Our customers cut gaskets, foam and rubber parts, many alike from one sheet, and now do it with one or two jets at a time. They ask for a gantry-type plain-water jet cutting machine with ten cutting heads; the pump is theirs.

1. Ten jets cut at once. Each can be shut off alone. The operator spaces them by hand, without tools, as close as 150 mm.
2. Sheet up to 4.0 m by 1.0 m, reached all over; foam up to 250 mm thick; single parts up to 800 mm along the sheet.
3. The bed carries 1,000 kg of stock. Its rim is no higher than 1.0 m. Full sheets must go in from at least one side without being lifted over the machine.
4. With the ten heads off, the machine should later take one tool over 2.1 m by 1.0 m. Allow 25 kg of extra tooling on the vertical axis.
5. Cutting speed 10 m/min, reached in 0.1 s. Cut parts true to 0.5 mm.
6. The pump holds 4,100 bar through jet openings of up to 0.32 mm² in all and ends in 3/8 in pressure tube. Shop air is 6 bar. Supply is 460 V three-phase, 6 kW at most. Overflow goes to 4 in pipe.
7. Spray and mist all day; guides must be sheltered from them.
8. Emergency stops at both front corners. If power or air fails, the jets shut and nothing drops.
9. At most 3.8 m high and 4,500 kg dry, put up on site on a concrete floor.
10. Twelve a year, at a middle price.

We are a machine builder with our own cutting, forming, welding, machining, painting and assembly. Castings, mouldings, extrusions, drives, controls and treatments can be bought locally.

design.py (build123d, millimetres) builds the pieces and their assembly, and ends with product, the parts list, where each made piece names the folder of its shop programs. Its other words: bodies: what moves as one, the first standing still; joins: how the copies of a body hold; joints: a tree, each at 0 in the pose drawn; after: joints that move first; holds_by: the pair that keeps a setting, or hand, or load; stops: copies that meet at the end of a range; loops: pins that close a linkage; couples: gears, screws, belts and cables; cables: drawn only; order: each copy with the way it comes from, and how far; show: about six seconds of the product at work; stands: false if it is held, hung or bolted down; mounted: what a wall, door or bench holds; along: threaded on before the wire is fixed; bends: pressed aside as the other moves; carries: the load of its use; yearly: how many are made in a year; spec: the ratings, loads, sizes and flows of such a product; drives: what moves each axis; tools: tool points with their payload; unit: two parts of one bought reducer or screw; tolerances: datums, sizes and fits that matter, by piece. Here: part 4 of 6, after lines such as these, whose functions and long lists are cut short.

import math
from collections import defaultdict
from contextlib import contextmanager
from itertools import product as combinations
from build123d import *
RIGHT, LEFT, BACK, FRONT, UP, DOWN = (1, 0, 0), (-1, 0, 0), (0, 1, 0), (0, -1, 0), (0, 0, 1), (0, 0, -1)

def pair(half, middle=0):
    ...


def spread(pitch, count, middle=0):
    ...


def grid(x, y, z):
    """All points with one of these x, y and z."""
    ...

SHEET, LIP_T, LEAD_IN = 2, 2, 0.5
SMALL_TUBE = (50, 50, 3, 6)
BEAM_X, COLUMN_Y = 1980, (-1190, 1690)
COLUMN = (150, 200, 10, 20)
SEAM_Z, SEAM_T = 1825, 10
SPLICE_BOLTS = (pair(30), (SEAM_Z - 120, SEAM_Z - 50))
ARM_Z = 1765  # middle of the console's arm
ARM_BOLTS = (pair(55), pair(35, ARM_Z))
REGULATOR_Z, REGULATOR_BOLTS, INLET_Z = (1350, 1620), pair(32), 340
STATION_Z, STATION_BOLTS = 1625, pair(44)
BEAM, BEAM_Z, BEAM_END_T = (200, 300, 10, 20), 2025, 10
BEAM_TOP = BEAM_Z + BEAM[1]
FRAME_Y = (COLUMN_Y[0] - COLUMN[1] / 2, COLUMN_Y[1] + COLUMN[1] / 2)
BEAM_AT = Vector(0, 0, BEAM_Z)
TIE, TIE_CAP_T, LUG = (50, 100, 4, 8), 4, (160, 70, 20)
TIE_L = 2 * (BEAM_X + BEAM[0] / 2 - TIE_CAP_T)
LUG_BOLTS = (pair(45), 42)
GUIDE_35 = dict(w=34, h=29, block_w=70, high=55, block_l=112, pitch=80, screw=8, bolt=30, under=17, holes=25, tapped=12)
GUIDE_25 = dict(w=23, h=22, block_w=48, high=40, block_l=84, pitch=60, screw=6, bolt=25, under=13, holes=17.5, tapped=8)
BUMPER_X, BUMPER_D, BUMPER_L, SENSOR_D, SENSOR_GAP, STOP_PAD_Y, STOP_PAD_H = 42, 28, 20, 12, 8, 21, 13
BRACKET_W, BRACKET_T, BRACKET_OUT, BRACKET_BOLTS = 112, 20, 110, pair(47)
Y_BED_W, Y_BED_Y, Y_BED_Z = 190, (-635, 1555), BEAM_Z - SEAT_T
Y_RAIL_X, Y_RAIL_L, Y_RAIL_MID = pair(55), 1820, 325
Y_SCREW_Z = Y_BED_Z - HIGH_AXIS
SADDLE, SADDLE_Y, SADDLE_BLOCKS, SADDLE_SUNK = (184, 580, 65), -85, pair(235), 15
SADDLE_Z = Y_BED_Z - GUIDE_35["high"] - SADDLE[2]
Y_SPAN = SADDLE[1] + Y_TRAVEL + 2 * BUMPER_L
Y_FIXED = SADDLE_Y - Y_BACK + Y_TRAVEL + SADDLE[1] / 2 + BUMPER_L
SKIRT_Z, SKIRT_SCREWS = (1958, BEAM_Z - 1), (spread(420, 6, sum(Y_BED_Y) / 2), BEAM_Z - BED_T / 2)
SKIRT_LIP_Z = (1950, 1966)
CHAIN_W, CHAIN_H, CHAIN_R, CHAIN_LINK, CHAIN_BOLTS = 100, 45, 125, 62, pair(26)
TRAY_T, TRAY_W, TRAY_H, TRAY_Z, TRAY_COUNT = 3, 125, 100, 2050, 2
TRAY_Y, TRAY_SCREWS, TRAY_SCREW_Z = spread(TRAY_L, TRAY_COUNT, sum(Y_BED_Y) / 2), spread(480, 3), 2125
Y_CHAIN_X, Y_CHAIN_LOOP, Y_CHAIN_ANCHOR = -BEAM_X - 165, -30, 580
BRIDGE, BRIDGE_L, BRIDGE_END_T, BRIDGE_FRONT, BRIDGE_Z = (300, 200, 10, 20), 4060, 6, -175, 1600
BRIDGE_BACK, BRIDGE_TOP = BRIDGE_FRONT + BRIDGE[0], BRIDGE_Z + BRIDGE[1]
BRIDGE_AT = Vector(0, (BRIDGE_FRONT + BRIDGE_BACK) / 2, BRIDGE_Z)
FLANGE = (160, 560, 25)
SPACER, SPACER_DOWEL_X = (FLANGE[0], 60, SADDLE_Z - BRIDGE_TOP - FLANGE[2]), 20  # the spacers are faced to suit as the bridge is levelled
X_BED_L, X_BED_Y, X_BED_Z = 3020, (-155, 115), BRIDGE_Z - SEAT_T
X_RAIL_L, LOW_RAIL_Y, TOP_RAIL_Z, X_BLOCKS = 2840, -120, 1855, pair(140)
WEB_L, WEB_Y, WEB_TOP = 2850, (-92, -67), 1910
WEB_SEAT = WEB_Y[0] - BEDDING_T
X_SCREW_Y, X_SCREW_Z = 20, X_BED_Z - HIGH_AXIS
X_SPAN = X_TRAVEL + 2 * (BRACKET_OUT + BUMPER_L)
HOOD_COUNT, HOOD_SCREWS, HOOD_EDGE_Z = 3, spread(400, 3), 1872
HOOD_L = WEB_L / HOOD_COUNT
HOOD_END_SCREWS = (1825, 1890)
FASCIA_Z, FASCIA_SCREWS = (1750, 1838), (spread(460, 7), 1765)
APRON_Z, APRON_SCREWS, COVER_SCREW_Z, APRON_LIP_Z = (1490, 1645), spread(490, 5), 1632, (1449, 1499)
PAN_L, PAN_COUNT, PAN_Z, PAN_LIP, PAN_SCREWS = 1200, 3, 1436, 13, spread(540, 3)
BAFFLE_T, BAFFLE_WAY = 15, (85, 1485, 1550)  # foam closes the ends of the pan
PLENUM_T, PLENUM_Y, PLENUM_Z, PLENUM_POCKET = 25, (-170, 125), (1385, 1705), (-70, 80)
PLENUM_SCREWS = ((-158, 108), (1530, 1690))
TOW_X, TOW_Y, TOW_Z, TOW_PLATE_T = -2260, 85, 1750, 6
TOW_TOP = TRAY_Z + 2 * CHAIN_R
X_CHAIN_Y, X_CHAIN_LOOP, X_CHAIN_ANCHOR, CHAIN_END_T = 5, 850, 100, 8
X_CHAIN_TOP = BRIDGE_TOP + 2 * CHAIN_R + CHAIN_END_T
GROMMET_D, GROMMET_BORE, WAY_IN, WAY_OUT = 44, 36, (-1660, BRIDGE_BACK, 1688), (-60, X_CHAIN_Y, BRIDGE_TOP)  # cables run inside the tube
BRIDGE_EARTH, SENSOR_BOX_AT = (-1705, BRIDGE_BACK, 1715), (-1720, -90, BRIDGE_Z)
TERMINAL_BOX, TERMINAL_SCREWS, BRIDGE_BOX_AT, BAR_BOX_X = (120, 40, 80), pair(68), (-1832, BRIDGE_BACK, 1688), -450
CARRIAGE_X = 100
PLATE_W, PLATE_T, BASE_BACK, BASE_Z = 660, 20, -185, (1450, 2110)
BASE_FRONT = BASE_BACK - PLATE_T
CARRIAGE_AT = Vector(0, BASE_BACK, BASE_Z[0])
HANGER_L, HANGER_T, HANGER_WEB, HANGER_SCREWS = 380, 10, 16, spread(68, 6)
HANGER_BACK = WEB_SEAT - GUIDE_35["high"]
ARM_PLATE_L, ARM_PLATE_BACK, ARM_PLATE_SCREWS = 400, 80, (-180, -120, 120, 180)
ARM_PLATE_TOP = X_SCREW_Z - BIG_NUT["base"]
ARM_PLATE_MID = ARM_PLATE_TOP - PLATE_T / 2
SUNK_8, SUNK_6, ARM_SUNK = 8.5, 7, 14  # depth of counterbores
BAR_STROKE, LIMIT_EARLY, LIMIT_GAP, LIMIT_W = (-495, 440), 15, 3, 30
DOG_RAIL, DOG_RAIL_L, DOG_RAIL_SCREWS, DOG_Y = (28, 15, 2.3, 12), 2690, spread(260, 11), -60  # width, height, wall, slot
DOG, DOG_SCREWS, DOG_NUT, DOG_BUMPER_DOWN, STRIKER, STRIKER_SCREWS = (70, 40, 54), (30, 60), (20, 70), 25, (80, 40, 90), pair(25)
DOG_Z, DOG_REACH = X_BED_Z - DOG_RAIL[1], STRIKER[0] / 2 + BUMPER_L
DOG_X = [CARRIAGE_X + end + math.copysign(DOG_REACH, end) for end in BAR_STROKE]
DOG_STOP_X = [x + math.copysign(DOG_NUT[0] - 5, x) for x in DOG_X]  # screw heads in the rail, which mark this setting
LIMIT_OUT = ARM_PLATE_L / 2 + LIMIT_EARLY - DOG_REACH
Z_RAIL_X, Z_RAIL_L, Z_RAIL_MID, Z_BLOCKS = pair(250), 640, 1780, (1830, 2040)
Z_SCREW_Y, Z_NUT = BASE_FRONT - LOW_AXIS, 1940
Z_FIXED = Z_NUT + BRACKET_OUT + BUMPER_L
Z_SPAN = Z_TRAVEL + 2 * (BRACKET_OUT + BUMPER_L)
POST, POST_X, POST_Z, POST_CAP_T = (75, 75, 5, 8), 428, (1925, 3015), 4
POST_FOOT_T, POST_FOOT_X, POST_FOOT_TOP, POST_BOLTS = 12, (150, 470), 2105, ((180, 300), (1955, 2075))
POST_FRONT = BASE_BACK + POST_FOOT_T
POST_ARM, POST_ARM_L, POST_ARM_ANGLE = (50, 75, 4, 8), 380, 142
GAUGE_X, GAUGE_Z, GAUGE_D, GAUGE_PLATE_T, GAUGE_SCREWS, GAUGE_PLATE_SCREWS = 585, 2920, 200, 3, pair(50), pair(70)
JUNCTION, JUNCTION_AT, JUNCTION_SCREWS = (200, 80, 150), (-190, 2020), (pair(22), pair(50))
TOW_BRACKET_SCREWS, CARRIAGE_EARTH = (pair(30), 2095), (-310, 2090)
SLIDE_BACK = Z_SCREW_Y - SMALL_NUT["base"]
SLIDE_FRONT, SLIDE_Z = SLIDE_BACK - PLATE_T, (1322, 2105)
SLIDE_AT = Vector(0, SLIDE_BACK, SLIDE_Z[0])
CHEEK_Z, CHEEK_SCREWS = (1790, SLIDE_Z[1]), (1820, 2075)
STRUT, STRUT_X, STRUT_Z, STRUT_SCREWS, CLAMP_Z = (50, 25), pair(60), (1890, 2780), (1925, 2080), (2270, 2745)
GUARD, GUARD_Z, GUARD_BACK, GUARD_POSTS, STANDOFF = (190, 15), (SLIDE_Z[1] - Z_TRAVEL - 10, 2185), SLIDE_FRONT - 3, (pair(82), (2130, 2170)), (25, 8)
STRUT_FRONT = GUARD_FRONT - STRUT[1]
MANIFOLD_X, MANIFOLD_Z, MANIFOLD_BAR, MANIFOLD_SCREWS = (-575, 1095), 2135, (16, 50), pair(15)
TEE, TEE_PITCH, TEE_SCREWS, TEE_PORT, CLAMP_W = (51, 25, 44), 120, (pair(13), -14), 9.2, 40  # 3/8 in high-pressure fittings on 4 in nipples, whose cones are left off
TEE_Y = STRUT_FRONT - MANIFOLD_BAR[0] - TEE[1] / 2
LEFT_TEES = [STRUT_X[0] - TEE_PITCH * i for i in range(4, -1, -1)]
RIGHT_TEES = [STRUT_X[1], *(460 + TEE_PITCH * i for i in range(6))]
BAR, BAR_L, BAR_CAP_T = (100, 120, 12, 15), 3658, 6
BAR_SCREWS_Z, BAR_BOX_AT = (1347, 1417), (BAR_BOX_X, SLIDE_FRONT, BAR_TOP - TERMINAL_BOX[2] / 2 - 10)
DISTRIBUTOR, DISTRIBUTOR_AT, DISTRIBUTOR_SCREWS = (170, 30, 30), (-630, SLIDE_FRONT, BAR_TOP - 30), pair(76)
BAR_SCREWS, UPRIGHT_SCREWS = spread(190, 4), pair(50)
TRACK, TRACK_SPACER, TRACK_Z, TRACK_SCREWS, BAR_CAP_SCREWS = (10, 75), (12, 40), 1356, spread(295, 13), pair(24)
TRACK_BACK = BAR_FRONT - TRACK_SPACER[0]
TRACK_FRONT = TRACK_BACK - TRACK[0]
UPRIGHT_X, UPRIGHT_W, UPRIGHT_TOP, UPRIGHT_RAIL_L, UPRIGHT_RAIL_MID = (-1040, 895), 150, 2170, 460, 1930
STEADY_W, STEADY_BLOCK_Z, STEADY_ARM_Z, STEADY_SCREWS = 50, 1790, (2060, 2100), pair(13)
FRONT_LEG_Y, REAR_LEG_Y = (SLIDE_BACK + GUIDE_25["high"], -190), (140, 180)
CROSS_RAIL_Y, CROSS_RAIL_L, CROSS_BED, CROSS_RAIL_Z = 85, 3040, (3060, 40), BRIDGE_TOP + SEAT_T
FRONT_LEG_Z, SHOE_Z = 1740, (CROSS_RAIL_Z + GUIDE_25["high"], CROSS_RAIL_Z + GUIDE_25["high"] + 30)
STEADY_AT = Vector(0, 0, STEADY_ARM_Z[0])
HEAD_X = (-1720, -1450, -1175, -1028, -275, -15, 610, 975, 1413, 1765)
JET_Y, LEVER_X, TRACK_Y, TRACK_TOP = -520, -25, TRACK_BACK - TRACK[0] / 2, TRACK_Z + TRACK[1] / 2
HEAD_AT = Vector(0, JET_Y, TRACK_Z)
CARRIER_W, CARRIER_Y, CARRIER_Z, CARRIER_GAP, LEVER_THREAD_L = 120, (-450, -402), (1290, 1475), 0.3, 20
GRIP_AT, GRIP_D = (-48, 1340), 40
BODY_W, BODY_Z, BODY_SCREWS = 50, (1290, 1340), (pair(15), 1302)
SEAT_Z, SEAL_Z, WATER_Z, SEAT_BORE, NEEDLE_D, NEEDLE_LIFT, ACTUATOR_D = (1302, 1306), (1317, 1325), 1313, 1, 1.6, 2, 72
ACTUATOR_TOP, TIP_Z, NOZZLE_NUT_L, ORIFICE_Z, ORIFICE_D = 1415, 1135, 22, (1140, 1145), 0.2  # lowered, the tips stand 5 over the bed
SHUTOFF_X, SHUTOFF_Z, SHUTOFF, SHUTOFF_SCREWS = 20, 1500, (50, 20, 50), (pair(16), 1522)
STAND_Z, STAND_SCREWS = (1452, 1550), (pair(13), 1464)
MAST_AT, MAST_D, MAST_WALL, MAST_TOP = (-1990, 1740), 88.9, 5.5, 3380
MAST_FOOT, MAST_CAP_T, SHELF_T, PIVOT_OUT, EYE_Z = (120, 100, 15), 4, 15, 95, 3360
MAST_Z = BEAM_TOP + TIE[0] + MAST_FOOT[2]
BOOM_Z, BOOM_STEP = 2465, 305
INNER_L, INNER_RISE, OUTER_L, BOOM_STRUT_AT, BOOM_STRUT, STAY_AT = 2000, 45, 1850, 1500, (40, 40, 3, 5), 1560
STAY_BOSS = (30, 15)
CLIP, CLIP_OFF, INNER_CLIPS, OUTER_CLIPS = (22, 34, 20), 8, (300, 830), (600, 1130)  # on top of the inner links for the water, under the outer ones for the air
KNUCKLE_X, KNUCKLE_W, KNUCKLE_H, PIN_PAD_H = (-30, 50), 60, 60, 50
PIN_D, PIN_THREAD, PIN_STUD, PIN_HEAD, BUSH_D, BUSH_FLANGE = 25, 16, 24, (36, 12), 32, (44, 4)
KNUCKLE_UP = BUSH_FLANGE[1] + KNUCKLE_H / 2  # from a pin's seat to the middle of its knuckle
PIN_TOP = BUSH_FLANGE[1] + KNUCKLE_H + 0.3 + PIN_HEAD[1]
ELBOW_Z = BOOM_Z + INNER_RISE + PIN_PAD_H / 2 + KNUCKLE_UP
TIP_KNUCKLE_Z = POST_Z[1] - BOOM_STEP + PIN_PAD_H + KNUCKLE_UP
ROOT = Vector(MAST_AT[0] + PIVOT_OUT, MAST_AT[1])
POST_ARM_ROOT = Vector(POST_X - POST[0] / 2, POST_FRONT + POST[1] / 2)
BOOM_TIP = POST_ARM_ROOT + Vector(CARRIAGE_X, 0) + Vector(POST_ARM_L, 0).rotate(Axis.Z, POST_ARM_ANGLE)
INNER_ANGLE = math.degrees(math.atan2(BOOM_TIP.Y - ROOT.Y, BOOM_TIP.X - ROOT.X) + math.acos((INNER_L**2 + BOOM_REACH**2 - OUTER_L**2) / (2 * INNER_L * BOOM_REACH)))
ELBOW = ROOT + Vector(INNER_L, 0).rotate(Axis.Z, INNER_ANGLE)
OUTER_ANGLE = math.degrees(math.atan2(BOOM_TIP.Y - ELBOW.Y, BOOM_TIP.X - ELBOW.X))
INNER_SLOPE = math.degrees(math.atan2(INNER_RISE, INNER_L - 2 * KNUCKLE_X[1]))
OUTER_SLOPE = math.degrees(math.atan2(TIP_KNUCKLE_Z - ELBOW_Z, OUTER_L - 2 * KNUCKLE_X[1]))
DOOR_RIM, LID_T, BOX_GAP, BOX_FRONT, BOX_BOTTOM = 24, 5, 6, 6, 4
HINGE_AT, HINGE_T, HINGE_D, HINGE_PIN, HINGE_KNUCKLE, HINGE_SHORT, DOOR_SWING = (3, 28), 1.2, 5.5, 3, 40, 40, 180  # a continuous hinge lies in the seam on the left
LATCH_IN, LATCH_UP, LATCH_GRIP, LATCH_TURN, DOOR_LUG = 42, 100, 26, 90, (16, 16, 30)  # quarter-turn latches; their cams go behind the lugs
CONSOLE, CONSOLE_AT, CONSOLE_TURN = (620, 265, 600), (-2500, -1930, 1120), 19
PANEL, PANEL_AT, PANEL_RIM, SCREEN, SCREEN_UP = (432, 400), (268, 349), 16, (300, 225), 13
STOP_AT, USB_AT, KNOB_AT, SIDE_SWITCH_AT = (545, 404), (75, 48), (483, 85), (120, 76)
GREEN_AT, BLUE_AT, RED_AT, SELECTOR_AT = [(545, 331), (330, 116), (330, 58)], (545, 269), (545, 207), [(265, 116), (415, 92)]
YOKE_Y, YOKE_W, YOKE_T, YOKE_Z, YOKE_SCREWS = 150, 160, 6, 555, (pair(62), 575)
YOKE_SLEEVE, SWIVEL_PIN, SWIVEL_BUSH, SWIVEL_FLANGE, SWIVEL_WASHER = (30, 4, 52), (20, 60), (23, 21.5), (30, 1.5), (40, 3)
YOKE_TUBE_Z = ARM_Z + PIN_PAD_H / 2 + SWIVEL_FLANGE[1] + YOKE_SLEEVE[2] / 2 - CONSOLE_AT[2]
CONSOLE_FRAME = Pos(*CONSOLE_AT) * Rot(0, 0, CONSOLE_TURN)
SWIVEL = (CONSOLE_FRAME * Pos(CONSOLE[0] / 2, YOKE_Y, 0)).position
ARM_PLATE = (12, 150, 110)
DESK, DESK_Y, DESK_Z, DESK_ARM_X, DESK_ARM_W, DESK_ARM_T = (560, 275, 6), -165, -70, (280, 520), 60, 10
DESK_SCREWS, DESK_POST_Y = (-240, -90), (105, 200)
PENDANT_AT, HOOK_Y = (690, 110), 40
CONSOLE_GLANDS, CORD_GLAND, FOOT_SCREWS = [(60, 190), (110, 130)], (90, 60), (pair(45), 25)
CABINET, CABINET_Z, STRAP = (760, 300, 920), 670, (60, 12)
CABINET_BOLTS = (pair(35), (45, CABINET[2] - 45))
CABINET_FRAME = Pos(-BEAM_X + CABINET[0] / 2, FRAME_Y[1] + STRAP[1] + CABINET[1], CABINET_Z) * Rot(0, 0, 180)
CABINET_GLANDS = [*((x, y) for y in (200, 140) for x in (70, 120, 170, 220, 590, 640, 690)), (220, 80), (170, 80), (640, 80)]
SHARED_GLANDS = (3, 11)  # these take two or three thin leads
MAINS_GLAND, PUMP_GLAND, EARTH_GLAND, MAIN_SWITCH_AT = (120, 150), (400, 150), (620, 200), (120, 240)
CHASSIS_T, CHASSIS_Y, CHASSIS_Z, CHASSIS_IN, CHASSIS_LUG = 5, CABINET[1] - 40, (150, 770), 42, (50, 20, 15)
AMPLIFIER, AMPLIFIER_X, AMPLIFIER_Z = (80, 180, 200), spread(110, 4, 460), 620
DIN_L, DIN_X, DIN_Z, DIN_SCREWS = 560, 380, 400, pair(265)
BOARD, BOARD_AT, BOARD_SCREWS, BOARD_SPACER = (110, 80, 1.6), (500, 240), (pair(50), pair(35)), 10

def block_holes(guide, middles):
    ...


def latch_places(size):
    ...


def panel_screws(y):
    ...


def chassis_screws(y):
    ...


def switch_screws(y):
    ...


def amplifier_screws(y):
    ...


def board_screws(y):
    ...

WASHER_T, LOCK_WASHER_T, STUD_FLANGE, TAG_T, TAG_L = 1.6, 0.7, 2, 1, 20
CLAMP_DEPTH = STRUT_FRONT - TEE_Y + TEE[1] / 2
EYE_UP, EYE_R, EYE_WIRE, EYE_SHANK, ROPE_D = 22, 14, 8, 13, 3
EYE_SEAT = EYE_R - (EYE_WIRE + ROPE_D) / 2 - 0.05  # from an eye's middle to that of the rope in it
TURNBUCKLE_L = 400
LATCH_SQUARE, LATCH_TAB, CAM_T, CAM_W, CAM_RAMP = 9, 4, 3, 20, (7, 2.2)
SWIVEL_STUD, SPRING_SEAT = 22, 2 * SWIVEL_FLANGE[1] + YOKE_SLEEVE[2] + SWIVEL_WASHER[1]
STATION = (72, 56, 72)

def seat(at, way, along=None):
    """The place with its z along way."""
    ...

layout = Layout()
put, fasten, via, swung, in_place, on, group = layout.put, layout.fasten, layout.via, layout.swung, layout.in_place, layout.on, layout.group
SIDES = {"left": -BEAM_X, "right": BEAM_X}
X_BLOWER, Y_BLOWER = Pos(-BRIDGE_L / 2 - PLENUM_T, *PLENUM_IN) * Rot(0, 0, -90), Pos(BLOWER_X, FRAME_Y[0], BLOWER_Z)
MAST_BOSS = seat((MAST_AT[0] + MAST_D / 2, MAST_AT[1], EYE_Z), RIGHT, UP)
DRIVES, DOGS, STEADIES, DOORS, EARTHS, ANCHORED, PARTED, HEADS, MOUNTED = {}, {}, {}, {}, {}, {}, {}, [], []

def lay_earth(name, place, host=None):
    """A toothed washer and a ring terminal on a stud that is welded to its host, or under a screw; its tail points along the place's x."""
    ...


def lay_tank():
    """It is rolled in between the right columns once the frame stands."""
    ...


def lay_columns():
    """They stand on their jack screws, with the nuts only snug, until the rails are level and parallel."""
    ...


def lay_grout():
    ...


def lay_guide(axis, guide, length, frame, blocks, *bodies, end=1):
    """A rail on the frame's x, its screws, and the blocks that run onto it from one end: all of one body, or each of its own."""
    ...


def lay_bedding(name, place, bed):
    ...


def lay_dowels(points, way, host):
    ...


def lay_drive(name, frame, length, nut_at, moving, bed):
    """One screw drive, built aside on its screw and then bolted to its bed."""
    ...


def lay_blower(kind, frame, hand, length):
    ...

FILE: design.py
def lay_beam(side):
    with on(Pos(SIDES[side], 0, 0)):
        with group(f"{side} beam", UP, 200):
            beam = put(f"{side.title()} beam", BEAM_AT)
            put("Beam blower end", (0, FRAME_Y[0], BEAM_Z), FRONT, weld=beam)
            put("Beam end", (0, FRAME_Y[1] - BEAM_END_T, BEAM_Z), BACK, weld=beam)
            bed = put("Y rail bed", BEAM_AT, DOWN, weld=beam)
            for y in COLUMN_Y:
                stub = put("Beam stub", (0, y, SEAM_Z + SEAM_T), DOWN, weld=beam)
                plate = put("Seam plate", (0, y, SEAM_Z), DOWN, weld=stub)
                put("Splice tongue", (COLUMN[0] / 2 - COLUMN[2], y, SEAM_Z), DOWN, weld=plate)
            lay_bedding("Y", BEAM_AT, bed)
            for x in Y_RAIL_X:
                lay_guide("Y", GUIDE_35, Y_RAIL_L, seat((x, Y_RAIL_MID, Y_BED_Z), DOWN, BACK), [SADDLE_Y + y - Y_RAIL_MID for y in SADDLE_BLOCKS], "bridge", end=-1)
            lay_drive(f"y {side}", seat((0, Y_FIXED, Y_SCREW_Z), BACK, RIGHT), Y_SPAN, SADDLE_Y - Y_FIXED, "bridge", bed)
            with on(Pos(0, SADDLE_Y, SADDLE_Z), "bridge"):
                DRIVES[f"y {side}"]["brackets"] = put("Saddle", way=DOWN) * 2
                fasten("Cap screw", 8, 60, grid(block_holes(GUIDE_35, Y_RAIL_X), block_holes(GUIDE_35, SADDLE_BLOCKS), SADDLE_SUNK), DOWN)
                fasten("Cap screw", 8, 25, grid(BRACKET_BOLTS, BRACKET_T / 2 - BRACKET_OUT, 0), DOWN)
            for hand in (-1, 1):
                way, face = (hand, 0, 0), hand * (Y_BED_W / 2 + SHEET)
                skirt = put("Y skirt", (face - hand * SHEET / 2, 0, BEAM_Z), way, 60)
                fasten("Button screw", 5, 10, grid(face, *SKIRT_SCREWS), way)
                put("Y skirt lip", (face + hand * LIP_T / 2, 0, SKIRT_LIP_Z[0]), way, 60, glue=skirt)
            lay_blower("Y blower", Y_BLOWER, -1, 12)
            if side == "left":
                for kind, y in zip(("Chain tray", "Anchor tray"), TRAY_Y):
                    put(kind, (-BEAM[0] / 2, y, TRAY_Z), LEFT, 60)
                    fasten("Button screw", 6, 12, grid(-BEAM[0] / 2 - TRAY_T, [y + v for v in TRAY_SCREWS], TRAY_SCREW_Z), LEFT)
        fasten("Hex bolt", 12, 30, grid(COLUMN[0] / 2, [y + v for y in COLUMN_Y for v in SPLICE_BOLTS[0]], SPLICE_BOLTS[1]), RIGHT)


def lay_ties():
    for name, y, turn in (("front tie", FRAME_Y[0], 0), ("rear tie", FRAME_Y[1], 180)):
        frame = Pos(0, y, BEAM_TOP) * Rot(0, 0, turn)
        with group(name):
            with on(frame):
                tie = put("Tie", (0, TIE[1] / 2, TIE[0] / 2))
                for hand in (-1, 1):
                    put("Tie cap", (hand * (TIE_L + TIE_CAP_T) / 2, TIE[1] / 2, TIE[0] / 2), (hand, 0, 0), weld=tie)
                put("Tie lug", grid(pair(BEAM_X), TIE[1], 0), BACK, weld=tie)
            if turn:
                foot = put("Mast foot", (*MAST_AT, MAST_Z - MAST_FOOT[2]), weld=tie)
                mast = put("Mast", (*MAST_AT, MAST_Z), weld=foot)
                for level in (0, BOOM_STEP):
                    put("Mast shelf", (*MAST_AT, BOOM_Z - KNUCKLE_UP + level), travel=1000, weld=mast)
                put("Mast cap", (*MAST_AT, MAST_TOP), weld=mast)
                put("Mast boss", MAST_BOSS, RIGHT, weld=mast)
        with on(frame):
            fasten("Hex bolt", 10, 30, grid([x + v for x in pair(BEAM_X) for v in LUG_BOLTS[0]], TIE[1] + LUG_BOLTS[1], LUG[2]), UP)


def lay_terminal_box(at, turn=0):
    with on(Pos(*at) * Rot(turn, 0, 0)):
        put("Terminal box", way=BACK, travel=40)
        fasten("Button screw", 6, 12, grid(TERMINAL_SCREWS, 4, 0), BACK)


def lay_dogs():
    roof = X_BED_Z - DOG_RAIL[2]
    put("Dog rail", (0, DOG_Y, DOG_Z), DOWN, 60)
    fasten("Button screw", 6, 16, grid(DOG_RAIL_SCREWS, DOG_Y, roof), DOWN, travel=40)
    marks = fasten("Cap screw", 6, 16, grid(DOG_STOP_X, DOG_Y, roof), DOWN, travel=40)
    for side, x, mark in zip(SIDES, DOG_X, marks):
        with on(Pos(x, DOG_Y, DOG_Z) * Rot(0, 0, 180 * (x < 0)), f"{side} dog"):
            nut = put("Dog nut", way=RIGHT, travel=DOG_RAIL_L / 2 - abs(x))
            dog = put("Stop dog", way=DOWN)
            put("Bumper", seat((0, 0, -DOG_BUMPER_DOWN), LEFT), LEFT, 30)
            with on(Pos(0, 0, -DOG[2])):
                with on(Pos(LIMIT_OUT, 0, 0)), group(f"{side} limit", DOWN, 100):
                    put("Limit bracket", (-LIMIT_OUT, 0, 0))
                    put("Limit switch", (0, 0, ARM_PLATE_TOP + LIMIT_GAP - DOG_Z + DOG[2] + BUMPER_L - SENSOR_GAP), travel=80)
                    put("Sensor nut", travel=60)
                    put("Sensor nut", seat((0, 0, -TRAY_T), DOWN), DOWN, 50)
                fasten("Cap screw", 8, 65, grid(DOG_SCREWS, 0, -TRAY_T), DOWN)
        DOGS[side] = dict(x=x, room=X_SPAN / 2 - DOG[0] - abs(x), dog=dog[0], nut=nut[0], mark=mark)


def lay_bridge():
    end_x, cover = (BRIDGE_L - BRIDGE_END_T) / 2, BRIDGE_FRONT - SHEET
    at = lambda x: BRIDGE_AT + Vector(x, 0, 0)
    with on(body="bridge"):
        with group("bridge", DOWN, 150):
            tube = put("Bridge tube", BRIDGE_AT)
            end = put("Bridge blower end", at(-end_x), LEFT, weld=tube)
            put("Bridge end", at(end_x), RIGHT, weld=tube)
            bed = put("X rail bed", BRIDGE_AT, DOWN, weld=tube)
            web = put("X rail web", BRIDGE_AT, weld=tube)
            cross = put("Cross rail bed", (0, CROSS_RAIL_Y, BRIDGE_TOP), weld=tube)
            flanges = put("Bridge flange", grid(pair(BEAM_X), SADDLE_Y, BRIDGE_TOP), weld=tube)
            arm = put("Tow arm", (TOW_X + SMALL_TUBE[0] / 2, TOW_Y, TOW_Z), LEFT, weld=end)
            post = put("Tow post", (TOW_X, TOW_Y, TOW_Z), LEFT, weld=arm)
            put("Tow plate", (TOW_X, TOW_Y, TOW_TOP), weld=post)
            lay_bedding("X", BRIDGE_AT, bed)
            lay_bedding("Web", BRIDGE_AT, web)
            lay_bedding("Cross", (0, CROSS_RAIL_Y, BRIDGE_TOP), cross)
            blocks = [CARRIAGE_X + x for x in X_BLOCKS]
            lay_guide("X", GUIDE_35, X_RAIL_L, seat((0, LOW_RAIL_Y, X_BED_Z), DOWN, RIGHT), blocks, "carriage")
            lay_guide("X", GUIDE_35, X_RAIL_L, seat((0, WEB_SEAT, TOP_RAIL_Z), FRONT, RIGHT), blocks, "carriage")
            lay_guide("Cross", GUIDE_25, CROSS_RAIL_L, Pos(0, CROSS_RAIL_Y, CROSS_RAIL_Z), [CARRIAGE_X + x for x in UPRIGHT_X], *(f"{side} steady" for side in SIDES))
            lay_dogs()
            lay_drive("x", seat((-X_SPAN / 2, X_SCREW_Y, X_SCREW_Z), LEFT, BACK), X_SPAN, -CARRIAGE_X - X_SPAN / 2, "carriage", bed)
            lay_terminal_box(SENSOR_BOX_AT, -90)
            with on(Pos(CARRIAGE_X, 0, 0), "carriage"):
                under = ARM_PLATE_TOP - PLATE_T
                put("Carriage hanger", CARRIAGE_AT, FRONT, 60)
                fasten("Cap screw", 8, 20, grid(block_holes(GUIDE_35, X_BLOCKS), HANGER_BACK - HANGER_T, block_holes(GUIDE_35, [TOP_RAIL_Z])), FRONT)
                put("Carriage riser", grid(X_BLOCKS, LOW_RAIL_Y, ARM_PLATE_TOP), DOWN)
                with group("carriage arm", DOWN):
                    put("Carriage arm", CARRIAGE_AT)
                    put("Striker", (0, DOG_Y, ARM_PLATE_TOP))
                    fasten("Cap screw", 8, 30, grid(STRIKER_SCREWS, DOG_Y, under + SUNK_8), DOWN)
                fasten("Cap screw", 8, 70, grid(block_holes(GUIDE_35, X_BLOCKS), block_holes(GUIDE_35, [LOW_RAIL_Y]), under + ARM_SUNK), DOWN)
                fasten("Cap screw", 8, 25, grid(pair(BRACKET_OUT - BRACKET_T / 2), [X_SCREW_Y + y for y in BRACKET_BOLTS], under + SUNK_8), DOWN)
            fascia, aprons = put("X fascia", BRIDGE_AT, FRONT, 60), []
            fasten("Button screw", 5, 10, grid(FASCIA_SCREWS[0], cover, FASCIA_SCREWS[1]), FRONT)
            hoods = put("X hood", [at(x) for x in spread(HOOD_L, HOOD_COUNT)], UP, 60)
            fasten("Button screw", 5, 10, grid([x + v for x in spread(HOOD_L, HOOD_COUNT) for v in HOOD_SCREWS], sum(WEB_Y) / 2, WEB_TOP + SHEET), UP)
            for hand, under in ((-1, fascia), (1, hoods)):
                put("X slot lip", seat((0, cover - LIP_T / 2, TOP_RAIL_Z), (0, 0, hand), RIGHT), FRONT, 60, glue=under)
                put("X hood end", at(hand * (WEB_L + SHEET) / 2), (hand, 0, 0), 60)
                fasten("Button screw", 5, 10, grid(hand * (WEB_L / 2 + SHEET), sum(WEB_Y) / 2, HOOD_END_SCREWS), (hand, 0, 0))
                aprons += put("X apron", at(hand * BRIDGE_L / 4), FRONT, 60)
                fasten("Button screw", 5, 10, grid([hand * BRIDGE_L / 4 + x for x in APRON_SCREWS], cover, COVER_SCREW_Z), FRONT)
            put("X apron lip", (0, cover - LIP_T / 2, APRON_LIP_Z[0]), FRONT, 60, glue=aprons)
            put("Pan baffle", [at(x) for x in pair((PAN_L * PAN_COUNT - BAFFLE_T - 1) / 2)], DOWN, 200, glue=tube)
            put("X pan", [at(x) for x in spread(PAN_L, PAN_COUNT)], DOWN, 250)
            fasten("Button screw", 5, 10, grid([x + v for x in spread(PAN_L, PAN_COUNT) for v in PAN_SCREWS], BRIDGE_BACK + SHEET, COVER_SCREW_Z), BACK)
            put("Air plenum", at(-BRIDGE_L / 2), LEFT, 60)
            fasten("Cap screw", 6, 35, grid(-BRIDGE_L / 2 - PLENUM_T, *PLENUM_SCREWS), LEFT)
            lay_blower("X blower", X_BLOWER, 1, 10)
            put("Grommet", seat(WAY_IN, BACK), BACK, 30)
            put("Grommet", WAY_OUT, UP, 30)
            lay_terminal_box(BRIDGE_BOX_AT)
            lay_earth("bridge", seat(BRIDGE_EARTH, BACK, LEFT))
            for x, flange in zip(pair(BEAM_X), flanges):
                for y in SADDLE_BLOCKS:
                    with on(Pos(x, SADDLE_Y + y, BRIDGE_TOP + FLANGE[2])):
                        lay_dowels([(SPACER_DOWEL_X, 0, 0)], UP, [flange])
                        spacer = put("Saddle spacer")
                        if x < 0 and y < 0:  # one dowel locates the bridge; it is squared about it, and finds its span in the screws' holes
                            lay_dowels([(0, 0, SPACER[2])], UP, spacer)
        fasten("Cap screw", 16, 110, grid([x + v for x in pair(BEAM_X) for v in Y_RAIL_X], [SADDLE_Y + y for y in SADDLE_BLOCKS], BRIDGE_TOP), DOWN, travel=500)
    chain = seat((Y_CHAIN_X, Y_CHAIN_LOOP, TRAY_Z), UP, FRONT)
    put("Y chain run", chain, FRONT, 1300)
    put("Y chain bend", chain, body="bridge", also=True)
    via((0, -700, 0), (-300, 0, 0))
    fasten("Button screw", 6, 10, grid([Y_CHAIN_X + x for x in CHAIN_BOLTS], Y_CHAIN_ANCHOR, TRAY_Z - TRAY_T), DOWN)
    fasten("Button screw", 6, 12, grid([Y_CHAIN_X + x for x in CHAIN_BOLTS], TOW_Y, TOW_TOP + TOW_PLATE_T), UP, "bridge")


def lay_carriage():
    chain_bolts = [X_CHAIN_Y + y for y in CHAIN_BOLTS]
    put("X chain", (X_CHAIN_LOOP, X_CHAIN_Y, BRIDGE_TOP), body="bridge")
    put("X chain end", (CARRIAGE_X, X_CHAIN_Y, X_CHAIN_TOP - CHAIN_END_T), body="carriage", also=True)
    fasten("Button screw", 6, 16, grid(X_CHAIN_ANCHOR, chain_bolts, BRIDGE_TOP + CHAIN_END_T), UP, "bridge")
    via((0, 0, 100), (0, 300, 0))
    with on(Pos(CARRIAGE_X, 0, 0), "carriage"):
        plate = put("Carriage plate", CARRIAGE_AT, FRONT)
        hanger = ["Carriage hanger-1", *fasten("Cap screw", 8, 35, grid(HANGER_SCREWS, BASE_FRONT, TOP_RAIL_Z), FRONT)]
        arm = ["Carriage arm-1", *fasten("Cap screw", 8, 35, grid(ARM_PLATE_SCREWS, BASE_FRONT, ARM_PLATE_MID), FRONT)]
        PARTED.update({"X slot lip-1": hanger, "X slot lip-2": hanger, "X apron lip-1": arm})
        put("Junction box", (JUNCTION_AT[0], BASE_BACK, JUNCTION_AT[1]), UP, 200)
        fasten("Cap screw", 6, 30, grid([JUNCTION_AT[0] + x for x in JUNCTION_SCREWS[0]], BASE_FRONT, [JUNCTION_AT[1] + z for z in JUNCTION_SCREWS[1]]), FRONT)
        lay_earth("carriage", seat((CARRIAGE_EARTH[0], BASE_BACK, CARRIAGE_EARTH[1]), BACK, DOWN))
        put("Chain bracket", CARRIAGE_AT, UP, 200)
        fasten("Button screw", 6, 16, grid(TOW_BRACKET_SCREWS[0], BASE_BACK + TRAY_T, TOW_BRACKET_SCREWS[1]), BACK)
        fasten("Button screw", 6, 10, grid(0, chain_bolts, X_CHAIN_TOP + TRAY_T), UP)
        with group("post", UP, 250):
            post = put("Post", (POST_X, POST_ARM_ROOT.Y, POST_Z[0]))
            put("Post foot", CARRIAGE_AT, FRONT, weld=post)
            put("Post cap", (POST_X, POST_ARM_ROOT.Y, POST_Z[1]), weld=post)
            for top in (POST_Z[1] - BOOM_STEP, POST_Z[1]):
                with on(Pos(POST_ARM_ROOT.X, POST_ARM_ROOT.Y, top) * Rot(0, 0, POST_ARM_ANGLE)):
                    arm = put("Post arm", (0, 0, -POST_ARM[1] / 2), RIGHT, weld=post)
                    put("Post arm cap", (POST_ARM_L - KNUCKLE_X[0], 0, -POST_ARM[1] / 2), RIGHT, weld=arm)
                    put("Pin pad", Pos(POST_ARM_L, 0, PIN_PAD_H / 2) * Rot(0, 0, 180), weld=arm)
        fasten("Cap screw", 10, 30, grid(POST_BOLTS[0], POST_FRONT, POST_BOLTS[1]), BACK)
        with on(Pos(GAUGE_X, POST_FRONT, GAUGE_Z)):
            put("Gauge plate", way=FRONT)
            fasten("Button screw", 5, 10, grid(POST_X - GAUGE_X, -GAUGE_PLATE_T, GAUGE_PLATE_SCREWS), FRONT)
            gauge = put("Gauge", seat((0, -GAUGE_PLATE_T, 0), FRONT, RIGHT), FRONT)
            put("Gauge dial", seat((0, -GAUGE_PLATE_T, 0), FRONT, RIGHT), also=True, glue=gauge)
            fasten("Button screw", 6, 12, grid(0, 0, GAUGE_SCREWS), BACK)
        for x in Z_RAIL_X:
            lay_guide("Z", GUIDE_25, Z_RAIL_L, seat((x, BASE_FRONT, Z_RAIL_MID), FRONT, UP), [z - Z_RAIL_MID for z in Z_BLOCKS], "slide")
        lay_drive("z", seat((0, Z_SCREW_Y, Z_FIXED), UP, LEFT), Z_SPAN, Z_NUT - Z_FIXED, "slide", plate)


def lay_steady(side, x):
    with on(Pos(x, 0, 0), f"{side} steady"):
        with group(f"{side} upright", FRONT, 300):
            put("Steady front leg", STEADY_AT)
            with on(body="slide"), group(f"{side} guide", FRONT, 60):
                put("Upright", SLIDE_AT)
                lay_guide("Steady", GUIDE_25, UPRIGHT_RAIL_L, seat((0, SLIDE_BACK, UPRIGHT_RAIL_MID), BACK, UP), [STEADY_BLOCK_Z - UPRIGHT_RAIL_MID], f"{side} steady")
            fasten("Cap screw", 6, 50, grid(block_holes(GUIDE_25, [0]), FRONT_LEG_Y[1] - SUNK_6, block_holes(GUIDE_25, [STEADY_BLOCK_Z])), BACK)
        put("Steady shoe", STEADY_AT)
        fasten("Cap screw", 6, 30, grid(block_holes(GUIDE_25, [0]), block_holes(GUIDE_25, [CROSS_RAIL_Y]), SHOE_Z[1] - SUNK_6), UP)
        put("Steady rear leg", STEADY_AT, BACK, 60)
        fasten("Cap screw", 8, 60, grid(STEADY_SCREWS, REAR_LEG_Y[1], sum(SHOE_Z) / 2), BACK)
        put("Steady arm", STEADY_AT)
        legs = (sum(FRONT_LEG_Y) / 2, sum(REAR_LEG_Y) / 2)
        fasten("Washer", 8, 0, grid(STEADY_SCREWS, legs, STEADY_ARM_Z[1]), UP)
        fasten("Cap screw", 8, 60, grid(STEADY_SCREWS, legs, STEADY_ARM_Z[1] + WASHER_T), UP)
    STEADIES[side] = CARRIAGE_X + x


def lay_manifold():
    put("Guard post", [seat(p, FRONT) for p in grid(GUARD_POSTS[0], BASE_FRONT, GUARD_POSTS[1])], FRONT)
    put("Z guard", SLIDE_AT, FRONT)
    fasten("Cap screw", 8, 130, grid(GUARD_POSTS[0], BASE_BACK, GUARD_POSTS[1]), BACK)
    put("Feed strut", [SLIDE_AT + Vector(x, 0, 0) for x in STRUT_X], FRONT)
    fasten("Cap screw", 8, 30, grid(STRUT_X, STRUT_FRONT + SUNK_8, STRUT_SCREWS), FRONT)
    put("Manifold bar", SLIDE_AT, FRONT)
    fasten("Cap screw", 6, 20, grid(STRUT_X, STRUT_FRONT - MANIFOLD_BAR[0] + SUNK_6, [MANIFOLD_Z + z for z in MANIFOLD_SCREWS]), FRONT)
    for name, xs in (("left manifold", LEFT_TEES), ("right manifold", RIGHT_TEES)):
        with group(name, FRONT):
            kinds = {x: "Feed elbow" if x in STRUT_X else "Pressure elbow" if x in (xs[0], xs[-1]) else "Pressure tee" for x in xs}
            put(kinds[xs[0]], (xs[0], TEE_Y, MANIFOLD_Z))
            for before, x in zip(xs, xs[1:]):
                put("Nipple" if x - before == TEE_PITCH else "Long nipple", seat((before + TEE_PORT, TEE_Y, MANIFOLD_Z), RIGHT), RIGHT, 40)
                put(kinds[x], Pos(x, TEE_Y, MANIFOLD_Z) * Rot(0, 0, 180), RIGHT, 40)
        fasten("Cap screw", 6, 35, grid([x + v for x in xs for v in TEE_SCREWS[0]], TEE_Y - TEE[1] / 2, MANIFOLD_Z + TEE_SCREWS[1]), FRONT)
    put("Tube clamp", grid(STRUT_X, STRUT_FRONT, CLAMP_Z), FRONT)
    fasten("Cap screw", 6, 50, grid([x + v for x in STRUT_X for v in TEE_SCREWS[0]], STRUT_FRONT - CLAMP_DEPTH, CLAMP_Z), FRONT)

def lay_head(n):
    x, jet = HEAD_X[n], lambda z: (0, JET_Y, z)
    with on(Pos(x, 0, 0), f"head {n + 1}"):
        with group(f"head {n + 1}"):
            put("Valve body", HEAD_AT)
            put("Needle seal", jet(SEAL_Z[0]), travel=40)
            by = put("Valve actuator", jet(BODY_Z[1]), travel=50)
            by += put("Valve needle", jet(BODY_Z[1]), body=f"needle {n + 1}", also=True)
            put("Solenoid", jet(ACTUATOR_TOP), travel=30)
            valve_seat = put("Valve seat", jet(SEAT_Z[0]), DOWN, 30)
            put("Nozzle tube", jet(ORIFICE_Z[1]), DOWN, 30)
            put("Orifice", jet(ORIFICE_Z[0]), DOWN, 30)
            put("Nozzle nut", jet(TIP_Z), DOWN, 30)
            put("Tube gland", seat((BODY_W / 2, JET_Y, WATER_Z), RIGHT), RIGHT, 30)
            carrier = put("Head carrier", HEAD_AT, BACK, 50)
            fasten("Cap screw", 6, 60, grid(BODY_SCREWS[0], CARRIER_Y[1], BODY_SCREWS[1]), BACK)
            put("Shutoff stand", HEAD_AT, UP, 60)
            fasten("Cap screw", 6, 70, grid([SHUTOFF_X + v for v in STAND_SCREWS[0]], JET_Y + SHUTOFF[1] / 2, STAND_SCREWS[1]), FRONT)
            put("Shutoff valve", (SHUTOFF_X, JET_Y, SHUTOFF_Z), FRONT, 50)
            put("Shutoff handle", (SHUTOFF_X, JET_Y, SHUTOFF_Z), also=True)
            fasten("Cap screw", 5, 30, grid([SHUTOFF_X + v for v in SHUTOFF_SCREWS[0]], JET_Y - SHUTOFF[1] / 2, SHUTOFF_SCREWS[1]), FRONT)
            put("Jumper tube", HEAD_AT, RIGHT, 50)
            lever = put("Clamp lever", (LEVER_X, TRACK_Y, TRACK_TOP), travel=100)
            put("Head grip", seat((GRIP_AT[0], TRACK_FRONT, GRIP_AT[1]), FRONT))
            via((0, -29, 0), (-60, 0, 0))
        via((math.copysign(BAR_L / 2 + CARRIER_W, x) - x, 0, 0), (0, -250, 0), (math.copysign(600, x), 0, 0))
    HEADS.append(dict(carrier=carrier[0], lever=lever[0], by=by, seat=valve_seat[0]))


def lay_slide():
    with on(Pos(CARRIAGE_X, 0, 0), "slide"):
        put("Slide runner", grid(Z_RAIL_X, SLIDE_BACK, sum(Z_BLOCKS) / 2), FRONT)
        put("Slide plate", SLIDE_AT, FRONT)
        fasten("Cap screw", 6, 55, grid(block_holes(GUIDE_25, Z_RAIL_X), SLIDE_FRONT + SUNK_6, block_holes(GUIDE_25, Z_BLOCKS)), FRONT)
        fasten("Cap screw", 8, 25, grid(BRACKET_BOLTS, SLIDE_FRONT + SUNK_8, pair(BRACKET_OUT - BRACKET_T / 2, Z_NUT)), FRONT)
        for hand in (-1, 1):
            put("Slide cheek", SLIDE_AT + Vector(hand * (PLATE_W + SHEET) / 2, 0, 0), (hand, 0, 0), 60)
            fasten("Button screw", 5, 10, grid(hand * (PLATE_W / 2 + SHEET), SLIDE_BACK - PLATE_T / 2, CHEEK_SCREWS), (hand, 0, 0))
        for side, x in zip(SIDES, UPRIGHT_X):
            lay_steady(side, x)
        with group("spreader bar", FRONT):
            put("Spreader bar", SLIDE_AT)
            put("Track spacer", (0, TRACK_BACK, TRACK_Z), FRONT)
            put("Head track", (0, TRACK_FRONT, TRACK_Z), FRONT)
            fasten("Countersunk screw", 6, 35, grid(TRACK_SCREWS, TRACK_FRONT, TRACK_Z), FRONT)
            lay_terminal_box(BAR_BOX_AT)
            with on(Pos(*DISTRIBUTOR_AT)):
                put("Air distributor", way=BACK, travel=40)
                fasten("Cap screw", 5, 40, grid(DISTRIBUTOR_SCREWS, DISTRIBUTOR[1], 0), BACK)
        fasten("Cap screw", 8, 35, grid(BAR_SCREWS + [x + v for x in UPRIGHT_X for v in UPRIGHT_SCREWS], SLIDE_BACK, BAR_SCREWS_Z), BACK)
        with on(body="carriage"):
            lay_manifold()
        for n in sorted(range(len(HEAD_X)), key=lambda n: abs(HEAD_X[n])):
            lay_head(n)
            HEADS[-1]["n"] = n
        HEADS.sort(key=lambda head: head["n"])
        for hand in (-1, 1):
            put("Bar cap", SLIDE_AT + Vector(hand * (BAR_L + BAR_CAP_T) / 2, 0, 0), (hand, 0, 0), 60)
            fasten("Cap screw", 5, 16, grid(hand * (BAR_L / 2 + BAR_CAP_T), TRACK_Y, [TRACK_Z + z for z in BAR_CAP_SCREWS]), (hand, 0, 0))


INNER_FRAME = Pos(ROOT.X, ROOT.Y, BOOM_Z) * Rot(0, 0, INNER_ANGLE)
OUTER_FRAME = Pos(ELBOW.X, ELBOW.Y, ELBOW_Z) * Rot(0, 0, OUTER_ANGLE)
TIP_FRAME = Pos(BOOM_TIP.X, BOOM_TIP.Y, TIP_KNUCKLE_Z) * Rot(0, 0, OUTER_ANGLE + 180)
LEVELS = {"lower boom": Pos(0, 0, 0), "upper boom": Pos(0, 0, BOOM_STEP)}
INNER_TUBE, OUTER_TUBE = (Pos(KNUCKLE_X[1], 0, 0) * Rot(0, -slope, 0) for slope in (INNER_SLOPE, OUTER_SLOPE))
MAST_EYE = (MAST_BOSS * Pos(0, 0, STAY_BOSS[1] + EYE_UP)).position  # the stay swings about the booms' pivot
BOOM_EYE = (LEVELS["upper boom"] * INNER_FRAME * INNER_TUBE * Pos(STAY_AT, 0, SMALL_TUBE[1] / 2 + STAY_BOSS[1] + EYE_UP)).position
STAY_WAY = (BOOM_EYE - MAST_EYE).normalized()
STAY_FRAME, TURNBUCKLE_AT = seat(MAST_EYE, STAY_WAY, STAY_WAY.cross(Vector(UP)).cross(STAY_WAY)), 330
STROP = (EYE_SEAT - 1, TURNBUCKLE_AT - TURNBUCKLE_L / 2 + EYE_R - EYE_SEAT)
ROPE = (TURNBUCKLE_AT + TURNBUCKLE_L / 2 - EYE_R + EYE_SEAT, (BOOM_EYE - MAST_EYE).length - EYE_SEAT)


def lay_pivot(frame, fixed, moving):
    with on(frame * Pos(0, 0, -KNUCKLE_UP)):
        put("Pivot pin", travel=90, body=fixed)
        put("Swivel", (0, 0, PIN_TOP), travel=30, body=fixed)
        put("Swivel head", (0, 0, PIN_TOP), body=moving, also=True)


def lay_clips(tube, places):
    with on(tube * Pos(0, 0, SMALL_TUBE[1] / 2)):
        put("Boom clip", grid(places, 0, 0), travel=40)
        fasten("Button screw", 5, 25, grid(places, -CLIP_OFF, CLIP[2]), UP)


def lay_booms():
    with on(INNER_FRAME, "inner boom"), group("inner boom", RIGHT):
        strut = put("Boom strut", (BOOM_STRUT_AT, 0, BOOM_STEP / 2 + (BOOM_STRUT_AT - KNUCKLE_X[1]) * math.tan(math.radians(INNER_SLOPE))))
        knuckles = []
        for level, way in zip(LEVELS.values(), (DOWN, UP)):
            with on(level):
                tube = put("Inner boom", INNER_TUBE, way, weld=strut)
                knuckles += put("Knuckle", way=LEFT, weld=tube)
                put("Elbow pad", Pos(INNER_L, 0, INNER_RISE) * Rot(0, 0, 180), RIGHT, weld=tube)
        with on(LEVELS["upper boom"] * INNER_TUBE * Pos(STAY_AT, 0, SMALL_TUBE[1] / 2)):
            put("Stay boss", weld=tube)
            eye = put("Eye bolt", (0, 0, STAY_BOSS[1]), travel=30)
        for level, knuckle in zip(LEVELS.values(), knuckles):
            put("Pivot bush", level * Pos(0, 0, -KNUCKLE_UP), DOWN, 80, press=[knuckle])
            lay_clips(level * INNER_TUBE, INNER_CLIPS)
    for name, level in LEVELS.items():
        lay_pivot(level * INNER_FRAME, "frame", "inner boom")
        with on(level * INNER_FRAME):
            fasten("Thin nut", PIN_THREAD, 0, [(0, 0, -KNUCKLE_UP - SHELF_T)], DOWN)
        with on(level, name), group(name, UP, 60):
            tube = put("Outer boom", OUTER_FRAME * OUTER_TUBE)
            knuckles = {}
            for frame in (OUTER_FRAME, TIP_FRAME):
                with on(frame):
                    knuckles[frame] = put("Knuckle", way=LEFT, weld=tube)
            for frame, knuckle in knuckles.items():
                put("Pivot bush", frame * Pos(0, 0, -KNUCKLE_UP), DOWN, 80, press=knuckle)
            lay_clips(OUTER_FRAME * OUTER_TUBE * Rot(180, 0, 0), OUTER_CLIPS)
        lay_pivot(level * OUTER_FRAME, "inner boom", name)
        lay_pivot(level * TIP_FRAME, "carriage", name)
    put("Eye bolt", MAST_BOSS * Pos(0, 0, STAY_BOSS[1]), RIGHT, 30)
    with on(STAY_FRAME, "inner boom"):
        buckle = put("Turnbuckle", (0, 0, TURNBUCKLE_AT), RIGHT)
        put("Stay strop", (0, 0, STROP[0]), linked=buckle)
        in_place("threaded")
        put("Stay rope", (0, 0, ROPE[0]), linked=buckle + eye)
        in_place("threaded")


def lay_box(name, size):
    shell = put(f"{name} shell")
    put(f"{name} top", (0, 0, size[2] - BOX_BOTTOM - LID_T), weld=shell)
    put(f"{name} bottom", (0, 0, BOX_BOTTOM), DOWN, weld=shell)
    put(f"{name} hinge leaf", way=LEFT, travel=30, weld=shell)
    lugs = put("Door lug", [(size[0] - BOX_GAP - SHEET, LATCH_GRIP, z) for *_, z in latch_places(size)], FRONT, weld=shell)
    lay_earth(f"{name} shell", seat((BOX_GAP + SHEET, 60, 300), RIGHT, DOWN), shell)
    lay_earth(f"{name} strap", seat((BOX_GAP + SHEET, 90, 300), RIGHT, DOWN), shell)
    DOORS[name] = dict(size=size, frame=layout.frame, on=layout.body, lugs=lugs, latches=[])
    return shell


def lay_door(name):
    door = put(f"{name} door")
    put(f"{name} door leaf", way=BACK, travel=40, weld=door)
    lay_earth(f"{name} door", seat((32, SHEET, 180), BACK, DOWN), door)
    put(f"{name} gasket", (0, SHEET, 0), BACK, 40, glue=door)
    for n, at in enumerate(latch_places(DOORS[name]["size"])):
        with on(seat(at, FRONT, RIGHT)):
            latch = f"{name.lower()} latch {n + 1}"
            housing = put("Latch housing", travel=40)
            put("Latch insert", body=latch, also=True)
            put("Panel nut", (0, 0, -SHEET), DOWN, 40)
            cam = put("Latch cam", way=DOWN, travel=20, body=latch)
            fasten("Button screw", 6, 10, [(0, 0, -LATCH_GRIP - CAM_T)], DOWN, latch)
            DOORS[name]["latches"].append(dict(name=latch, frame=layout.frame, housing=housing[0], cam=cam[0], lug=DOORS[name]["lugs"][n]))


def hang_door(name):
    """The door was offered up open."""
    swung((*HINGE_AT, 0), DOWN, 90)
    put(f"{name} hinge pin", travel=DOORS[name]["size"][2], body=f"{name.lower()} door", rests=[f"{name} door leaf-1"])


def lay_operator(kind, place, plate="Legend plate"):
    with on(place):
        put(plate, travel=30)
        put(kind, travel=60)
        put("Panel nut", (0, 0, -SHEET), DOWN, 50)


def lay_console():
    wall, door = -BEAM_X - COLUMN[0] / 2, lambda at: seat((at[0], 0, at[1]), FRONT, RIGHT)
    with group("console arm", LEFT):
        plate = put("Console arm plate", (wall, COLUMN_Y[0], ARM_Z))
        root = put("Console arm root", (SWIVEL.X, COLUMN_Y[0], ARM_Z), LEFT, weld=plate)
        arm = put("Console arm", (SWIVEL.X, COLUMN_Y[0], ARM_Z), FRONT, weld=root)
        put("Console pad", Pos(SWIVEL.X, SWIVEL.Y, ARM_Z) * Rot(0, 0, 90), FRONT, weld=arm)
    fasten("Cap screw", 10, 25, grid(wall - ARM_PLATE[0], [COLUMN_Y[0] + y for y in ARM_BOLTS[0]], ARM_BOLTS[1]), LEFT)
    with on(CONSOLE_FRAME, "console"):
        swivel = Vector(CONSOLE[0] / 2, YOKE_Y, YOKE_TUBE_Z)
        pad = swivel - Vector(0, 0, YOKE_SLEEVE[2] / 2 + SWIVEL_FLANGE[1])
        with group("console", FRONT, 300):
            shell = lay_box("Console", CONSOLE)
            hook = put("Pendant hook", (CONSOLE[0] - BOX_GAP, HOOK_Y, PENDANT_AT[1]), RIGHT, weld=shell)
            with group("yoke", UP, 100):
                tube = put("Yoke tube", swivel)
                sleeve = put("Yoke sleeve", swivel, weld=tube)
                for hand in (-1, 1):
                    put("Yoke cheek", (CONSOLE[0] / 2 + hand * (CONSOLE[0] / 2 - BOX_GAP + YOKE_T / 2), YOKE_Y, YOKE_Z), (hand, 0, 0), weld=tube)
                put("Swivel bush", pad, DOWN, 30, press=sleeve)
                put("Swivel bush", seat(2 * swivel - pad, DOWN), UP, 30, press=sleeve)
            for hand in (-1, 1):
                side = CONSOLE[0] / 2 + hand * (CONSOLE[0] / 2 - BOX_GAP)
                for (ys, z), out, length in ((YOKE_SCREWS, YOKE_T, 16), (FOOT_SCREWS, 0, 10)):
                    fasten("Button screw", 6, length, grid(side + hand * out, [YOKE_Y + y for y in ys], z), (hand, 0, 0))
                    fasten("Nylon nut", 6, 0, grid(side - hand * SHEET, [YOKE_Y + y for y in ys], z), (-hand, 0, 0))
                    via((-hand * 100, 0, 0), (0, -CONSOLE[1] - 50, 0))
            put("Cord gland", seat((*CORD_GLAND, BOX_BOTTOM), DOWN), DOWN, 30)
            put("Cable gland", [seat((x, y, BOX_BOTTOM), DOWN) for x, y in CONSOLE_GLANDS], DOWN, 30)
            lay_operator("Selector", seat((BOX_GAP, *SIDE_SWITCH_AT), LEFT, FRONT))
            put("Desk post", grid(DESK_ARM_X, DESK_POST_Y, DESK_Z), DOWN)
            put("Desk arm", grid(DESK_ARM_X, 0, DESK_Z), DOWN)
            fasten("Cap screw", 8, 100, grid(DESK_ARM_X, DESK_POST_Y, DESK_Z - DESK_ARM_T), DOWN)
            fasten("Nylon nut", 8, 0, grid(DESK_ARM_X, DESK_POST_Y, BOX_BOTTOM + LID_T), UP)
            via((0, 0, 60), (0, -CONSOLE[1] - 50, 0))
            with on(body="console door"), group("console door", LEFT):
                lay_door("Console")
                pc = put("Panel PC", (PANEL_AT[0], 0, PANEL_AT[1]), FRONT)
                for part in ("Panel keypad", "Panel screen"):
                    put(part, (PANEL_AT[0], 0, PANEL_AT[1]), also=True, glue=pc)  # bonded by the PC's maker
                fasten("Cap screw", 5, 8, panel_screws(SHEET), BACK)
                lay_operator("Stop button", door(STOP_AT), "Stop plate")
                for kind, places in (("Green button", GREEN_AT), ("Blue button", [BLUE_AT]), ("Red button", [RED_AT]), ("Selector", SELECTOR_AT), ("Feed knob", [KNOB_AT]), ("USB socket", [USB_AT])):
                    for at in places:
                        lay_operator(kind, door(at))
            hang_door("Console")
            desk = put("Desk", (0, 0, DESK_Z), FRONT)
            fasten("Button screw", 5, 16, grid(DESK_ARM_X, DESK_SCREWS, DESK_Z - DESK_ARM_T), DOWN)
        with on(Pos(pad), "frame"):
            put("Friction washer", (0, 0, SPRING_SEAT - SWIVEL_WASHER[1]), travel=30)
            put("Disc spring", (0, 0, SPRING_SEAT), travel=30)
            put("Shoulder screw", travel=90)
        put("Keyboard", (DESK[0] / 2, DESK_Y, DESK_Z + DESK[2]), rests=desk)
        with on(Pos(PENDANT_AT[0], HOOK_Y, PENDANT_AT[1])):
            put("Pendant", way=FRONT, magnet=hook)
            put("Pendant head", also=True)
            put("Pendant stop", seat((0, -40, 84), FRONT), also=True)
    with on(Pos(BEAM_X, FRAME_Y[0], STATION_Z)):
        put("Stop station", way=FRONT)
        put("Station stop", seat((STATION[0] / 2, -STATION[1] / 2, 0), RIGHT), also=True)
        fasten("Cap screw", 5, 12, grid(0, -4, STATION_BOLTS), FRONT)


# On the top-hat rail: (width, depth, height)
SWITCHGEAR = {"Breaker": (54, 75, 90), "Contactor": (45, 90, 80), "Power supply": (60, 125, 125), "Safety relay": (23, 115, 100), "Brake relay": (18, 90, 80), "Bus terminal": (110, 70, 100), "Terminal strip": (90, 50, 60)}
ON_RAIL = ("Breaker", "Contactor", "Contactor", "Power supply", "Safety relay", "Brake relay", "Bus terminal", "Terminal strip")
BREAKER, FIRST_CONTACTOR, SECOND_CONTACTOR, SUPPLY, SAFETY_RELAY, BRAKE_RELAY, BUS_TERMINAL, STRIP = range(len(ON_RAIL))
RAIL_X = [DIN_X - 245 + sum(SWITCHGEAR[k][0] + 6 for k in ON_RAIL[:i]) + SWITCHGEAR[kind][0] / 2 for i, kind in enumerate(ON_RAIL)]


def lay_cabinet():
    w, d, h = CABINET
    with on(CABINET_FRAME):
        with group("cabinet", FRONT):
            shell = lay_box("Cabinet", CABINET)
            put("Cabinet strap", grid(w / 2, d, CABINET_BOLTS[1]), BACK, weld=shell)
            lugs = [Pos(x, CHASSIS_Y + CHASSIS_T, z) * Rot(0, turn, 0) for x, turn in ((BOX_GAP + SHEET, 180), (w - BOX_GAP - SHEET, 0)) for z in CHASSIS_Z]
            put("Chassis lug", lugs, FRONT, d + 50, weld=shell)
            for n, at in enumerate(CABINET_GLANDS):
                put("Shared gland" if n in SHARED_GLANDS else "Cable gland", (*at, h - BOX_BOTTOM), UP, 30, also=n > 0)
            put("Cable gland", seat((*MAINS_GLAND, BOX_BOTTOM), DOWN), DOWN, 30)
            put("Cord gland", [seat((*at, BOX_BOTTOM), DOWN) for at in (PUMP_GLAND, EARTH_GLAND)], DOWN, 30)
        fasten("Cap screw", 10, 25, grid([w / 2 + x for x in CABINET_BOLTS[0]], d - SHEET, CABINET_BOLTS[1]), FRONT)
        with group("chassis", FRONT, d + 50):
            put("Cabinet chassis", (0, CHASSIS_Y, 0))
            put("Servo amplifier", grid(AMPLIFIER_X, CHASSIS_Y, AMPLIFIER_Z), FRONT)
            fasten("Cap screw", 5, 8, amplifier_screws(CHASSIS_Y - 3), FRONT)
            put("Switch body", (MAIN_SWITCH_AT[0], CHASSIS_Y, MAIN_SWITCH_AT[1]), FRONT)
            fasten("Cap screw", 5, 8, switch_screws(CHASSIS_Y - 3), FRONT)
            rail = put("Top-hat rail", (DIN_X, CHASSIS_Y, DIN_Z), FRONT)
            fasten("Button screw", 5, 8, grid([DIN_X + x for x in DIN_SCREWS], CHASSIS_Y - 1, DIN_Z), FRONT)
            for kind, x in zip(ON_RAIL, RAIL_X):
                put(kind, (x, CHASSIS_Y, DIN_Z), FRONT, snap=rail)
            put("Board spacer", [seat(p, FRONT) for p in board_screws(CHASSIS_Y)], FRONT, 20)
            put("Valve board", seat((BOARD_AT[0], CHASSIS_Y - BOARD_SPACER, BOARD_AT[1]), FRONT, RIGHT), FRONT)
            fasten("Cap screw", 3, 6, board_screws(CHASSIS_Y - BOARD_SPACER - BOARD[2]), FRONT)
        fasten("Cap screw", 8, 20, chassis_screws(CHASSIS_Y), FRONT)
        with on(body="cabinet door"), group("cabinet door", LEFT):
            lay_door("Cabinet")
            lay_operator("Main switch", seat((MAIN_SWITCH_AT[0], 0, MAIN_SWITCH_AT[1]), FRONT, RIGHT), "Stop plate")
        hang_door("Cabinet")
    with on(Pos(-BEAM_X - COLUMN[0] / 2, COLUMN_Y[1], 0)):
        put("Air regulator", grid(0, 0, REGULATOR_Z), LEFT)
        fasten("Cap screw", 6, 12, grid(-3, REGULATOR_BOLTS, REGULATOR_Z), LEFT)
        put("Inlet tee", Pos(-TEE[1] / 2, 0, INLET_Z) * Rot(0, 0, 90), LEFT)
        fasten("Cap screw", 6, 35, grid(-TEE[1], TEE_SCREWS[0], INLET_Z + TEE_SCREWS[1]), LEFT)


lay_columns()
for side in SIDES:
    lay_beam(side)
lay_ties()
lay_bridge()
lay_grout()
lay_tank()
lay_carriage()
lay_slide()
lay_booms()
lay_console()
lay_cabinet()


# ---------------------------------------------------------------- the pieces

STEEL, SHEET_STEEL, ALUMINIUM, STAINLESS = "mild steel S235", "steel DC01", "aluminium 6061-T6", "stainless steel 304"
GREY, BLUE, YELLOW, BLACK = "#d2d2cc paint", "#1d6cb4 paint", "#e6b414 paint", "#1c1b1e paint"
BLACKENED, BRIGHT, BLACK_PLASTIC = "blackened steel", "aluminium", "black plastic"

# (material, finish): the pieces made from it
MADE = {
    (STEEL, GREY): (
        "Floor channel", "Tank floor", "Tank side", "Tank end", "Tank drain end", "Tank coupling", "Tank weir", "Weir floor", "Tank stiffener", "Bed bearer", "Slat rack",
        "Column foot", "Column", "Console column", "Stop column", "Cabinet column", "Beam stub", "Seam plate", "Splice tongue",
        "Left beam", "Right beam", "Beam end", "Beam blower end", "Tie", "Tie cap", "Tie lug", "Y rail bed", "Saddle", "Saddle spacer",
        "Bridge tube", "Bridge end", "Bridge blower end", "Bridge flange", "X rail bed", "X rail web", "Cross rail bed", "Tow arm", "Tow post", "Tow plate",
        "Post", "Post foot", "Post cap", "Post arm", "Post arm cap", "Mast", "Mast foot", "Mast cap", "Mast shelf", "Mast boss",
        "Console top", "Console bottom", "Door lug", "Yoke cheek", "Yoke tube", "Yoke sleeve", "Console arm plate", "Console arm root", "Console arm", "Console pad",
        "Cabinet top", "Cabinet bottom", "Cabinet strap", "Chassis lug",
    ),
    (SHEET_STEEL, GREY): ("Y skirt", "Chain tray", "Anchor tray", "Console shell", "Console door", "Pendant hook", "Cabinet shell", "Cabinet door"),
    (SHEET_STEEL, BLUE): ("X hood", "X hood end", "X fascia", "X apron"),
    (SHEET_STEEL, BLACK): ("X pan", "Chain bracket", "Limit bracket"),
    (STEEL, BLACK): ("Knuckle", "Pin pad", "Desk", "Desk arm"),
    (STEEL, YELLOW): ("Inner boom", "Stay boss", "Outer boom", "Boom strut", "Elbow pad"),
    (STEEL, BLACKENED): ("Fixed block", "Floating block", "Z fixed block", "Z floating block", "Bearing cap", "Motor plate", "Z motor plate", "Nut bracket", "X nut bracket", "Stop dog", "Striker"),
    (STEEL, "zinc steel"): ("Cabinet chassis",),
    ("galvanised steel DX51D", "zinc steel"): ("Bed slat",),
    (ALUMINIUM, "black anodised"): (
        "Carriage plate", "Carriage hanger", "Carriage arm", "Carriage riser", "Slide plate", "Slide runner",
        "Upright", "Steady front leg", "Steady rear leg", "Steady arm", "Steady shoe", "Head carrier", "Shutoff stand", "Z guard", "Guard post", "Desk post",
    ),
    (ALUMINIUM, GREY): ("Air plenum", "Spreader bar"),
    (ALUMINIUM, BRIGHT): ("Slide cheek", "Feed strut", "Manifold bar", "Bar cap"),
    (STAINLESS, "stainless steel"): ("Gauge plate", "Track spacer", "Head track", "Pivot pin"),
    ("stainless steel 316", "stainless steel"): ("Valve body", "Nozzle nut", "Jumper tube", "Nozzle tube"),
    ("foam", "black rubber"): ("Console gasket", "Cabinet gasket", "Pan baffle"),
    ("phosphor bronze", "bronze"): ("Pivot bush",),
    ("rubber NBR", "black rubber"): ("Y skirt lip",),
    ("pine", "pine"): ("Long batten", "Short batten"),
    ("FR4", "green plastic"): ("Valve board",),
}  # fmt: skip
